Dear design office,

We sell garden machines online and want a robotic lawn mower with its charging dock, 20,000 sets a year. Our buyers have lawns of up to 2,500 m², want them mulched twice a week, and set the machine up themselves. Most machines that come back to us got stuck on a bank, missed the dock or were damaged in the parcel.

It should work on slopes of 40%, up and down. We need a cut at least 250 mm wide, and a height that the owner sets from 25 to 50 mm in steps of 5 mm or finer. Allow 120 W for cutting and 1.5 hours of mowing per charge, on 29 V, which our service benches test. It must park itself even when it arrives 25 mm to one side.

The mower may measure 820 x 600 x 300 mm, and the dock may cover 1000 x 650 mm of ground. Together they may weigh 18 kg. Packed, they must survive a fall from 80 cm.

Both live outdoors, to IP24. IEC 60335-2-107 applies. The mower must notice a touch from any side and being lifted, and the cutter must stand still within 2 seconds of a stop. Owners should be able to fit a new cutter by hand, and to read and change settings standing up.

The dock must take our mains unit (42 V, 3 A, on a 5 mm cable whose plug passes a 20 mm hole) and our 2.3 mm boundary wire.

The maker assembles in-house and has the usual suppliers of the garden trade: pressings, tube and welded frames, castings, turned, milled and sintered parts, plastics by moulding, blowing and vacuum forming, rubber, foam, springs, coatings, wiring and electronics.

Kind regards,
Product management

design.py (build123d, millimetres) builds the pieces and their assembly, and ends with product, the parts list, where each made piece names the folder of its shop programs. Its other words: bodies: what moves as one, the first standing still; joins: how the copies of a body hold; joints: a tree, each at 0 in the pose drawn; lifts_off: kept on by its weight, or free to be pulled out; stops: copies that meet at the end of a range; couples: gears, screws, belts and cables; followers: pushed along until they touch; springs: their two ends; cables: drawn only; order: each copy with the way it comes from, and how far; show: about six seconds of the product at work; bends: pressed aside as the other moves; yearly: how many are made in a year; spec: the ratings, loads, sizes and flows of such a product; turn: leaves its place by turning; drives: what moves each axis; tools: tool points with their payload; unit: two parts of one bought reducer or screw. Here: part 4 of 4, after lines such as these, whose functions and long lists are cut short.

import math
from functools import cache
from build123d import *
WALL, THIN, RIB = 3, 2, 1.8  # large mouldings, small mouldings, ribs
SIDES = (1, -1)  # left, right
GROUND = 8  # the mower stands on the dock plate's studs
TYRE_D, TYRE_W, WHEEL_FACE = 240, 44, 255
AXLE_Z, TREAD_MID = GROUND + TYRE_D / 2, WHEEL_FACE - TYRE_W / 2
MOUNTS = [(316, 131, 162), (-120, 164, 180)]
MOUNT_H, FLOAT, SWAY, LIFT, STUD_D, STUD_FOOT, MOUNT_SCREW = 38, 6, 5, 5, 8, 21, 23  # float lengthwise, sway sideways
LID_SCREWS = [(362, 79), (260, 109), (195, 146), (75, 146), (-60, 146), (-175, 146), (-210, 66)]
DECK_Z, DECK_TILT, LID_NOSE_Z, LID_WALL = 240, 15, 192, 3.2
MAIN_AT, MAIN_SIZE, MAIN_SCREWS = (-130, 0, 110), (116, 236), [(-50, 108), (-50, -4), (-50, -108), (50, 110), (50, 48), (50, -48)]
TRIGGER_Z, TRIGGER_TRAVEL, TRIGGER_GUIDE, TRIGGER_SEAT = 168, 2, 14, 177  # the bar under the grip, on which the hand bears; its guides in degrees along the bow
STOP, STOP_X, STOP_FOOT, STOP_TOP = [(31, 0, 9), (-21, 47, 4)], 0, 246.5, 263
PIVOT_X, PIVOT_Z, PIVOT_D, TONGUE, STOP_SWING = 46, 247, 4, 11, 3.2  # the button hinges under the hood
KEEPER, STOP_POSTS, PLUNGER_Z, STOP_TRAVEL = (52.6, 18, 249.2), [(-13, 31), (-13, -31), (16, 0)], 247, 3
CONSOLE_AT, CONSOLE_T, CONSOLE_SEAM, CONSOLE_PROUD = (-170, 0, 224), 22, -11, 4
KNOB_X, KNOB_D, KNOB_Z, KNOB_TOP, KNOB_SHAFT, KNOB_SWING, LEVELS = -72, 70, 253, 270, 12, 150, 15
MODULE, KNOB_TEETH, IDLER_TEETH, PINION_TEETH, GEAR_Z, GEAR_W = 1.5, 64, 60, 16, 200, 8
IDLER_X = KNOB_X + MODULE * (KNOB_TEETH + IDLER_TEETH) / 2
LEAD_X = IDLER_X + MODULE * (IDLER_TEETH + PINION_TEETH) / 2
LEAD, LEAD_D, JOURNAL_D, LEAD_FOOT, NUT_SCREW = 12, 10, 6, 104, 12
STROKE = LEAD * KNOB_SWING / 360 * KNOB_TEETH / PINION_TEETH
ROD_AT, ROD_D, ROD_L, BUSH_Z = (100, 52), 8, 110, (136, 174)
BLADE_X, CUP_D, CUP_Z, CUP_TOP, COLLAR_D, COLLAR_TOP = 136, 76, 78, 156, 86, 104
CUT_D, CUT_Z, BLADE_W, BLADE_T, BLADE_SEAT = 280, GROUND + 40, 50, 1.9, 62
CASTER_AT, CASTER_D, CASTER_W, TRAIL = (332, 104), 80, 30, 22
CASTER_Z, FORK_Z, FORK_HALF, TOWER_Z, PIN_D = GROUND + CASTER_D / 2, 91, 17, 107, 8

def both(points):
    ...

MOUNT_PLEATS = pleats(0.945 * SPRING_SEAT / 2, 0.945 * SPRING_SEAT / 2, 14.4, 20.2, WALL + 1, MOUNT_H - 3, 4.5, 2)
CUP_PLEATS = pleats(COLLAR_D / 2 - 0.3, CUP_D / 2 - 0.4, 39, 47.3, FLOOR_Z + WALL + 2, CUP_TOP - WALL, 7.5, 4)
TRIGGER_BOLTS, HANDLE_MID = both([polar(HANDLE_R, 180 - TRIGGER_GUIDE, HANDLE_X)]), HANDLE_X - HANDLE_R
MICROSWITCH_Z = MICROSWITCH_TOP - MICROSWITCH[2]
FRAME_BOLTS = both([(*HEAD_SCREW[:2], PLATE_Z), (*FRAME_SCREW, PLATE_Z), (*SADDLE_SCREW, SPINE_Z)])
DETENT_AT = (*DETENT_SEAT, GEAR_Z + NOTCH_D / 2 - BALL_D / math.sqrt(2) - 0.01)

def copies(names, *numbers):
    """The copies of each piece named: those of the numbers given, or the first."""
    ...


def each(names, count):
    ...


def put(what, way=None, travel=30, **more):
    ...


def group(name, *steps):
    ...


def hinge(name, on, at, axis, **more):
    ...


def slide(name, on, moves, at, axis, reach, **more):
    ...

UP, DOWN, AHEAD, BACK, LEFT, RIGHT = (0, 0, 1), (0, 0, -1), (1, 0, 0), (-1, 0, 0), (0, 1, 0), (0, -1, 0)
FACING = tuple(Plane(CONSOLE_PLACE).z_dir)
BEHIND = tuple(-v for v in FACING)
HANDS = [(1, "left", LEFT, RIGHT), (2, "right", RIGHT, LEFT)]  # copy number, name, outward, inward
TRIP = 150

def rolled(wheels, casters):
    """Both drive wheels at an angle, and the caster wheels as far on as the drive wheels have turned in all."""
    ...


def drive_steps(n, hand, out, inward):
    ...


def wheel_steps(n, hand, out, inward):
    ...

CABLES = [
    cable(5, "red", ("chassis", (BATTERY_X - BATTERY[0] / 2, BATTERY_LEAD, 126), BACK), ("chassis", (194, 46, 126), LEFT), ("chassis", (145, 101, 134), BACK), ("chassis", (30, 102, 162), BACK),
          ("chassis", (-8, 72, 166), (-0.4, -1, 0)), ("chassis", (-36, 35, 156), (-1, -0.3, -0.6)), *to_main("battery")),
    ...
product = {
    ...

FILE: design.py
    "joints": [
        slide("travel", "dock", "chassis", (0, 0, GROUND), AHEAD, (-900, 0), comes_out=True, lifts_off=True),  # the mower rolls freely and steers by its wheels; a straight run off the dock
        *(hinge(f"{hand} wheel", "chassis", (0, side * TREAD_MID, AXLE_Z), LEFT) for side, (_, hand, *_) in zip(SIDES, HANDS)),
        *(hinge(f"{hand} caster", "chassis", (CASTER_AT[0], side * CASTER_AT[1], TOWER_Z), UP) for side, (_, hand, *_) in zip(SIDES, HANDS)),
        *(hinge(f"{hand} caster wheel", f"{hand} caster", (CASTER_AT[0] - TRAIL, side * CASTER_AT[1], CASTER_Z), LEFT) for side, (_, hand, *_) in zip(SIDES, HANDS)),
        hinge("height knob", "chassis", (KNOB_X, 0, GEAR_Z), UP, range=[-KNOB_SWING, KNOB_SWING], holds_by=["Detent ball-1", "Knob gear-1"]),
        hinge("idler", "chassis", (IDLER_X, 0, GEAR_Z), UP),
        hinge("lead screw", "chassis", (LEAD_X, 0, GEAR_Z), UP),
        slide("detent", "chassis", "detent", DETENT_AT, DOWN, (0, 1.2)),
        slide("cutting height", "chassis", "mowing unit", (ROD_AT[0], 0, CUP_TOP), UP, (-STROKE, STROKE)),
        hinge("blade", "mowing unit", (BLADE_X, 0, CUP_Z), UP),
        # The hood also sways sideways and lifts at both ends, until the studs' feet meet the caps; it comes off only when unscrewed
        {"name": "hood", "type": "turn-slide", "on": "chassis", "moves": "hood", "at": [MOUNTS[1][0], 0, MOUNTS[1][2] - LIFT - 3], "axis": list(AHEAD), "about": list(RIGHT),
         "range": {"slide": [-FLOAT, FLOAT], "turn": [0, round(math.degrees(LIFT / (MOUNTS[0][0] - MOUNTS[1][0] + STUD_FOOT)), 2)]}, "lifts_off": True},
        hinge("stop button", "chassis", (PIVOT_X, 0, PIVOT_Z), RIGHT, range=[0, STOP_SWING], holds_by="hand"),
        slide("stop switch", "chassis", "stop switch", (STOP_X, 0, DECK_Z), DOWN, (0, STOP_TRAVEL)),
        slide("handle trigger", "chassis", "handle trigger", (HANDLE_MID, 0, TRIGGER_SEAT), UP, (0, TRIGGER_TRAVEL), holds_by="hand"),
        slide("handle switch", "chassis", "handle switch", (HANDLE_MID, 0, MICROSWITCH_Z), UP, (0, TRIGGER_TRAVEL + 0.1)),
        slide("console", "chassis", "console", CONSOLE_AT, FACING, (0, 200), loose=True),  # held by two pairs of magnets; once out, it is free on its cord
    ],
    "couples": [
        {"follows": "travel", "drive": "right wheel", "ratio": round(math.pi * TYRE_D / 360, 3), "between": ["Dock plate-1", "Tyre-2"], "friction": True},  # both wheels drive it
        {"follows": "idler", "drive": "height knob", "ratio": -KNOB_TEETH / IDLER_TEETH, "between": ["Idler gear-1", "Knob gear-1"]},
        {"follows": "lead screw", "drive": "idler", "ratio": -IDLER_TEETH / PINION_TEETH, "between": ["Pinion-1", "Idler gear-1"]},
        {"follows": "cutting height", "drive": "lead screw", "ratio": -LEAD / 360, "between": ["Lead nut-1", "Lead screw-1"], "unit": True},
    ],
    "followers": [{"joint": "detent", "between": ["Detent ball-1", "Knob gear-1"], "toward": -1}, {"joint": "stop switch", "between": ["Stop switch plunger-1", "Stop button-1"], "toward": -1},
                  {"joint": "handle switch", "between": ["Handle switch plunger-1", "Handle trigger-1"], "toward": -1}],
    "stops": [{"joint": "height knob", "at": side * KNOB_SWING, "between": ["Knob gear-1", "Gear bridge-1"]} for side in SIDES] + [{"joint": "stop button", "at": at, "between": ["Stop button-1", "Lid-1"]} for at in (0, STOP_SWING)]
    + [{"joint": "handle trigger", "at": at, "between": ["Handle trigger-1", stop]} for at, stop in ((0, "Trigger washer-1"), (TRIGGER_TRAVEL, "Handle-1"))],
    "springs": [*({"copy": f"{name}-{n}", "from": ["chassis", [x, y, z + low]], "to": ["hood", [x, y, z + high]]} for n, (x, y, z) in enumerate(both(MOUNTS), 1)
                  for name, low, high in (("Mount spring", WALL, MOUNT_H - WALL), ("Mount boot", MOUNT_PLEATS[0][1], MOUNT_PLEATS[-1][1]))),
                {"copy": "Cup bellows-1", "from": ["chassis", [BLADE_X, 0, CUP_PLEATS[0][1]]], "to": ["mowing unit", [BLADE_X, 0, CUP_PLEATS[-1][1]]]}],
    "bends": [[f"Contact spring-{n}", f"Charging contact-{n}"] for n in (1, 2)],
    "drives": [*({"joint": f"{hand} wheel", "by": copies("Gearmotor, Gearmotor shaft", n), "rated": 6, "peak": 15, "speed": 192} for n, hand, *_ in HANDS),
               {"joint": "blade", "by": copies("Blade motor, Blade motor shaft"), "rated": 0.36, "peak": 0.9, "speed": 3150 * 6}],
    "tools": [{"on": "Blade-1", "at": [BLADE_X, 0, CUT_Z], "payload_kg": 0}],
    "cables": CABLES,
    "order": [
        put(copies("Dock frame")),
        group("charging pin", put(copies("Charging pin")), put(each("Contact spring", 2), DOWN, 15), put(each("Spring screw", 2), DOWN, 15)),
        put(["@charging pin"], BACK, 130), put(each("Pin screw", 4), BACK, 130), put(each("Pin washer", 4), AHEAD, 70), put(each("Pin nut", 4), AHEAD, 70),
        put(copies("Dock board"), UP, 40), put(each("Dock board screw", 2), UP, 40),
        group("dock head", put(copies("Dock cover")), put(copies("Dock panel"), UP), put(copies("Dock lamp lens"), UP, 40)),
        group("plate", put(copies("Dock plate")), put(copies("Cable bush"), UP)), put(["@plate"], DOWN, 40), put(each("Dock foot screw", len(FRAME_BOLTS)), DOWN, 50),
        put(["@dock head"], UP, 210), put(each("Dock cover screw", 2), UP, 220), put(each("Ground peg", 4), UP, 120),
        group("mower",
              put(copies("Tub")), put(copies("Cup bellows"), UP, 90), put(copies("Bellows tie"), in_place="tied"), put([*each("Guide rod", 2), "Lead screw-1"], UP, 90),
              group("cup", put(copies("Motor cup")), put(copies("Lead nut"), UP, 40), put(each("Lead nut screw", 2), UP), put(copies("Motor seal"), UP, 100), put(each("Motor sleeve", 4), DOWN, 15)),
              put(["@cup"], UP, 140), put(copies("Cup tie"), in_place="tied"),
              put(copies("Blade motor, Blade motor shaft"), UP, 170), put(copies("Blade shield"), DOWN, 40), put(each("Motor washer", 4), DOWN, 40), put(each("Blade motor screw", 4), DOWN, 50),
              put(copies("Blade carrier"), DOWN, 40), put(copies("Blade"), DOWN), group("blade nut", put(copies("Blade nut")), put(copies("Lock nut"), DOWN, 15)), put(["@blade nut"], DOWN, 20),
              group("battery", put(copies("Battery")), put(copies("Battery pad"), DOWN, 10)), put(["@battery"], UP, 100), put(copies("Battery holder"), UP, 90), put(each("Holder screw", 4), UP, 100),
              put(copies("Main board"), UP, 70), put(each("Main board screw", len(MAIN_SCREWS)), UP, 70),
              group("handle", put(copies("Handle")), put(copies("Handle grip"), UP, 40), put(each("Grip washer", 2), DOWN, 40), put(copies("Handle switch, Handle switch plunger"), DOWN, 40),
                    put(copies("Handle trigger"), DOWN), put(each("Trigger washer", 2), DOWN, 15), put(each("Trigger screw", 2), DOWN, 25)),
              put(["@handle"], UP, 60), put(each("Handle screw", 4), DOWN, 80), put(["Cable seal-3"], BACK, 80), put(["Cable nut-3"], AHEAD, 12),
              group("bridge", put(copies("Gear bridge")), put(copies("Detent, Detent ball"), UP)), put(["@bridge"], UP, 110), put(each("Bridge screw", 4), UP, 120),
              put(copies("Knob gear, Pinion"), UP), put(copies("Pinion washer"), UP), put(copies("Idler gear"), UP, 70), put(copies("Idler washer"), UP, 60), put(copies("Idler screw"), UP, 70),
              put(copies("Hold-down washer"), UP, 60), put(copies("Hold-down screw"), UP, 70),
              *(step for hand in HANDS for step in drive_steps(*hand)),
              put(copies("Main seal"), UP, 110),
              group("lid", put(copies("Lid")), put(copies("Stop switch, Stop switch plunger"), UP, 45), put(copies("Stop switch nut"), DOWN, 80), put(each("Contact insert", 2), UP), put(each("Charging contact", 2), UP),
                    put(each("Contact screw", 2), UP, 40), put(each("Contact terminal, Terminal sleeve", 2), DOWN, 15), put(each("Contact washer", 2), DOWN, 15), put(each("Contact nut", 2), DOWN, 15),
                    put(each("Rain electrode", 2), UP, 50), put(copies("Cable seal"), UP, 80), put(copies("Cable nut"), DOWN, 15),
                    put(copies("Vent"), UP), put(copies("Vent nut"), DOWN, 80), put(each("Lid magnet", 2), BEHIND, 45),
                    put(copies("Sensor board"), DOWN), put(each("Sensor board screw", 2), DOWN), put(copies("Lid board"), DOWN, 75), put(each("Lid board screw", 2), DOWN, 80)),
              put(["@lid"], UP, 110), put(each("Lid screw", 2 * len(LID_SCREWS)), UP, 110), put(copies("Knob seal"), UP), put(copies("Stop button"), UP),
              put(each("Keeper washer", 2), UP), put(each("Keeper screw", 2), UP),
              *(step for hand in HANDS for step in wheel_steps(*hand)),
              put(each("Mount stud", 4), UP, 60), put(each("Mount cap", 4), UP, 60), put(each("Mount screw", 8), UP, 60), put(each("Mount spring", 4), UP, 60), put(each("Mount boot", 4), UP, 60), put(each("Mount head", 4), UP, 40),
              group("hood", put(copies("Hood")), put(each("Hood magnet", 3), DOWN, 160), put(copies("Top panel"), UP, 60), put(each("Panel screw", 6), DOWN, 150), put(copies("Nose funnel"), path=[[-60, 0, 0], [0, 0, -110]]),
                    put(each("Funnel screw", 2), DOWN, 100), put(copies("Front skirt, Rear skirt"), DOWN, 110), put(each("Skirt screw", 10), DOWN, 140)),
              put(["@hood"], UP, 210), put(each("Hood screw", 4), UP, 90), put(copies("Height knob"), UP),
              group("console", put(copies("Console top")), put(copies("Console fascia"), FACING, 10), put(copies("Left keys, Right keys"), BEHIND, 20),
                    group("console board", put(copies("Console board")), put(copies("Display"), FACING, 10)), put(["@console board"], BEHIND, 20), put(copies("Console seal"), BEHIND, 20),
                    group("console base", put(copies("Console base")), put(each("Console magnet", 2), FACING), put(["Cable seal-2"], BEHIND), put(["Cable nut-2"], FACING, 15)), put(["@console base"], BEHIND, 20), put(each("Console screw", 4), BEHIND, 25)),
              put(["@console"], FACING, 90)),
        put(["@mower"], BACK, 850),
    ],
    "show": [{"move": {"height knob": -KNOB_SWING}, "seconds": 1}, {"move": {"left caster": 180, "right caster": -180}, "seconds": 0.4},
             {"move": {**rolled(-TRIP, TRIP), "blade": 720}, "seconds": 1.8}, {"move": {"blade": 2160, "height knob": KNOB_SWING}, "seconds": 1.2, "steady": True},
             {"move": {"left caster": 0, "right caster": 0, "height knob": 0, "blade": 2880}, "seconds": 0.6}, {"move": {**rolled(0, 2 * TRIP), "blade": 4320}, "seconds": 1.8}],
    "spec": {"grams": 15000 + 2100, "volts": 29, "watts": 120, "ip": 24, "run_hours": 1.5},
}
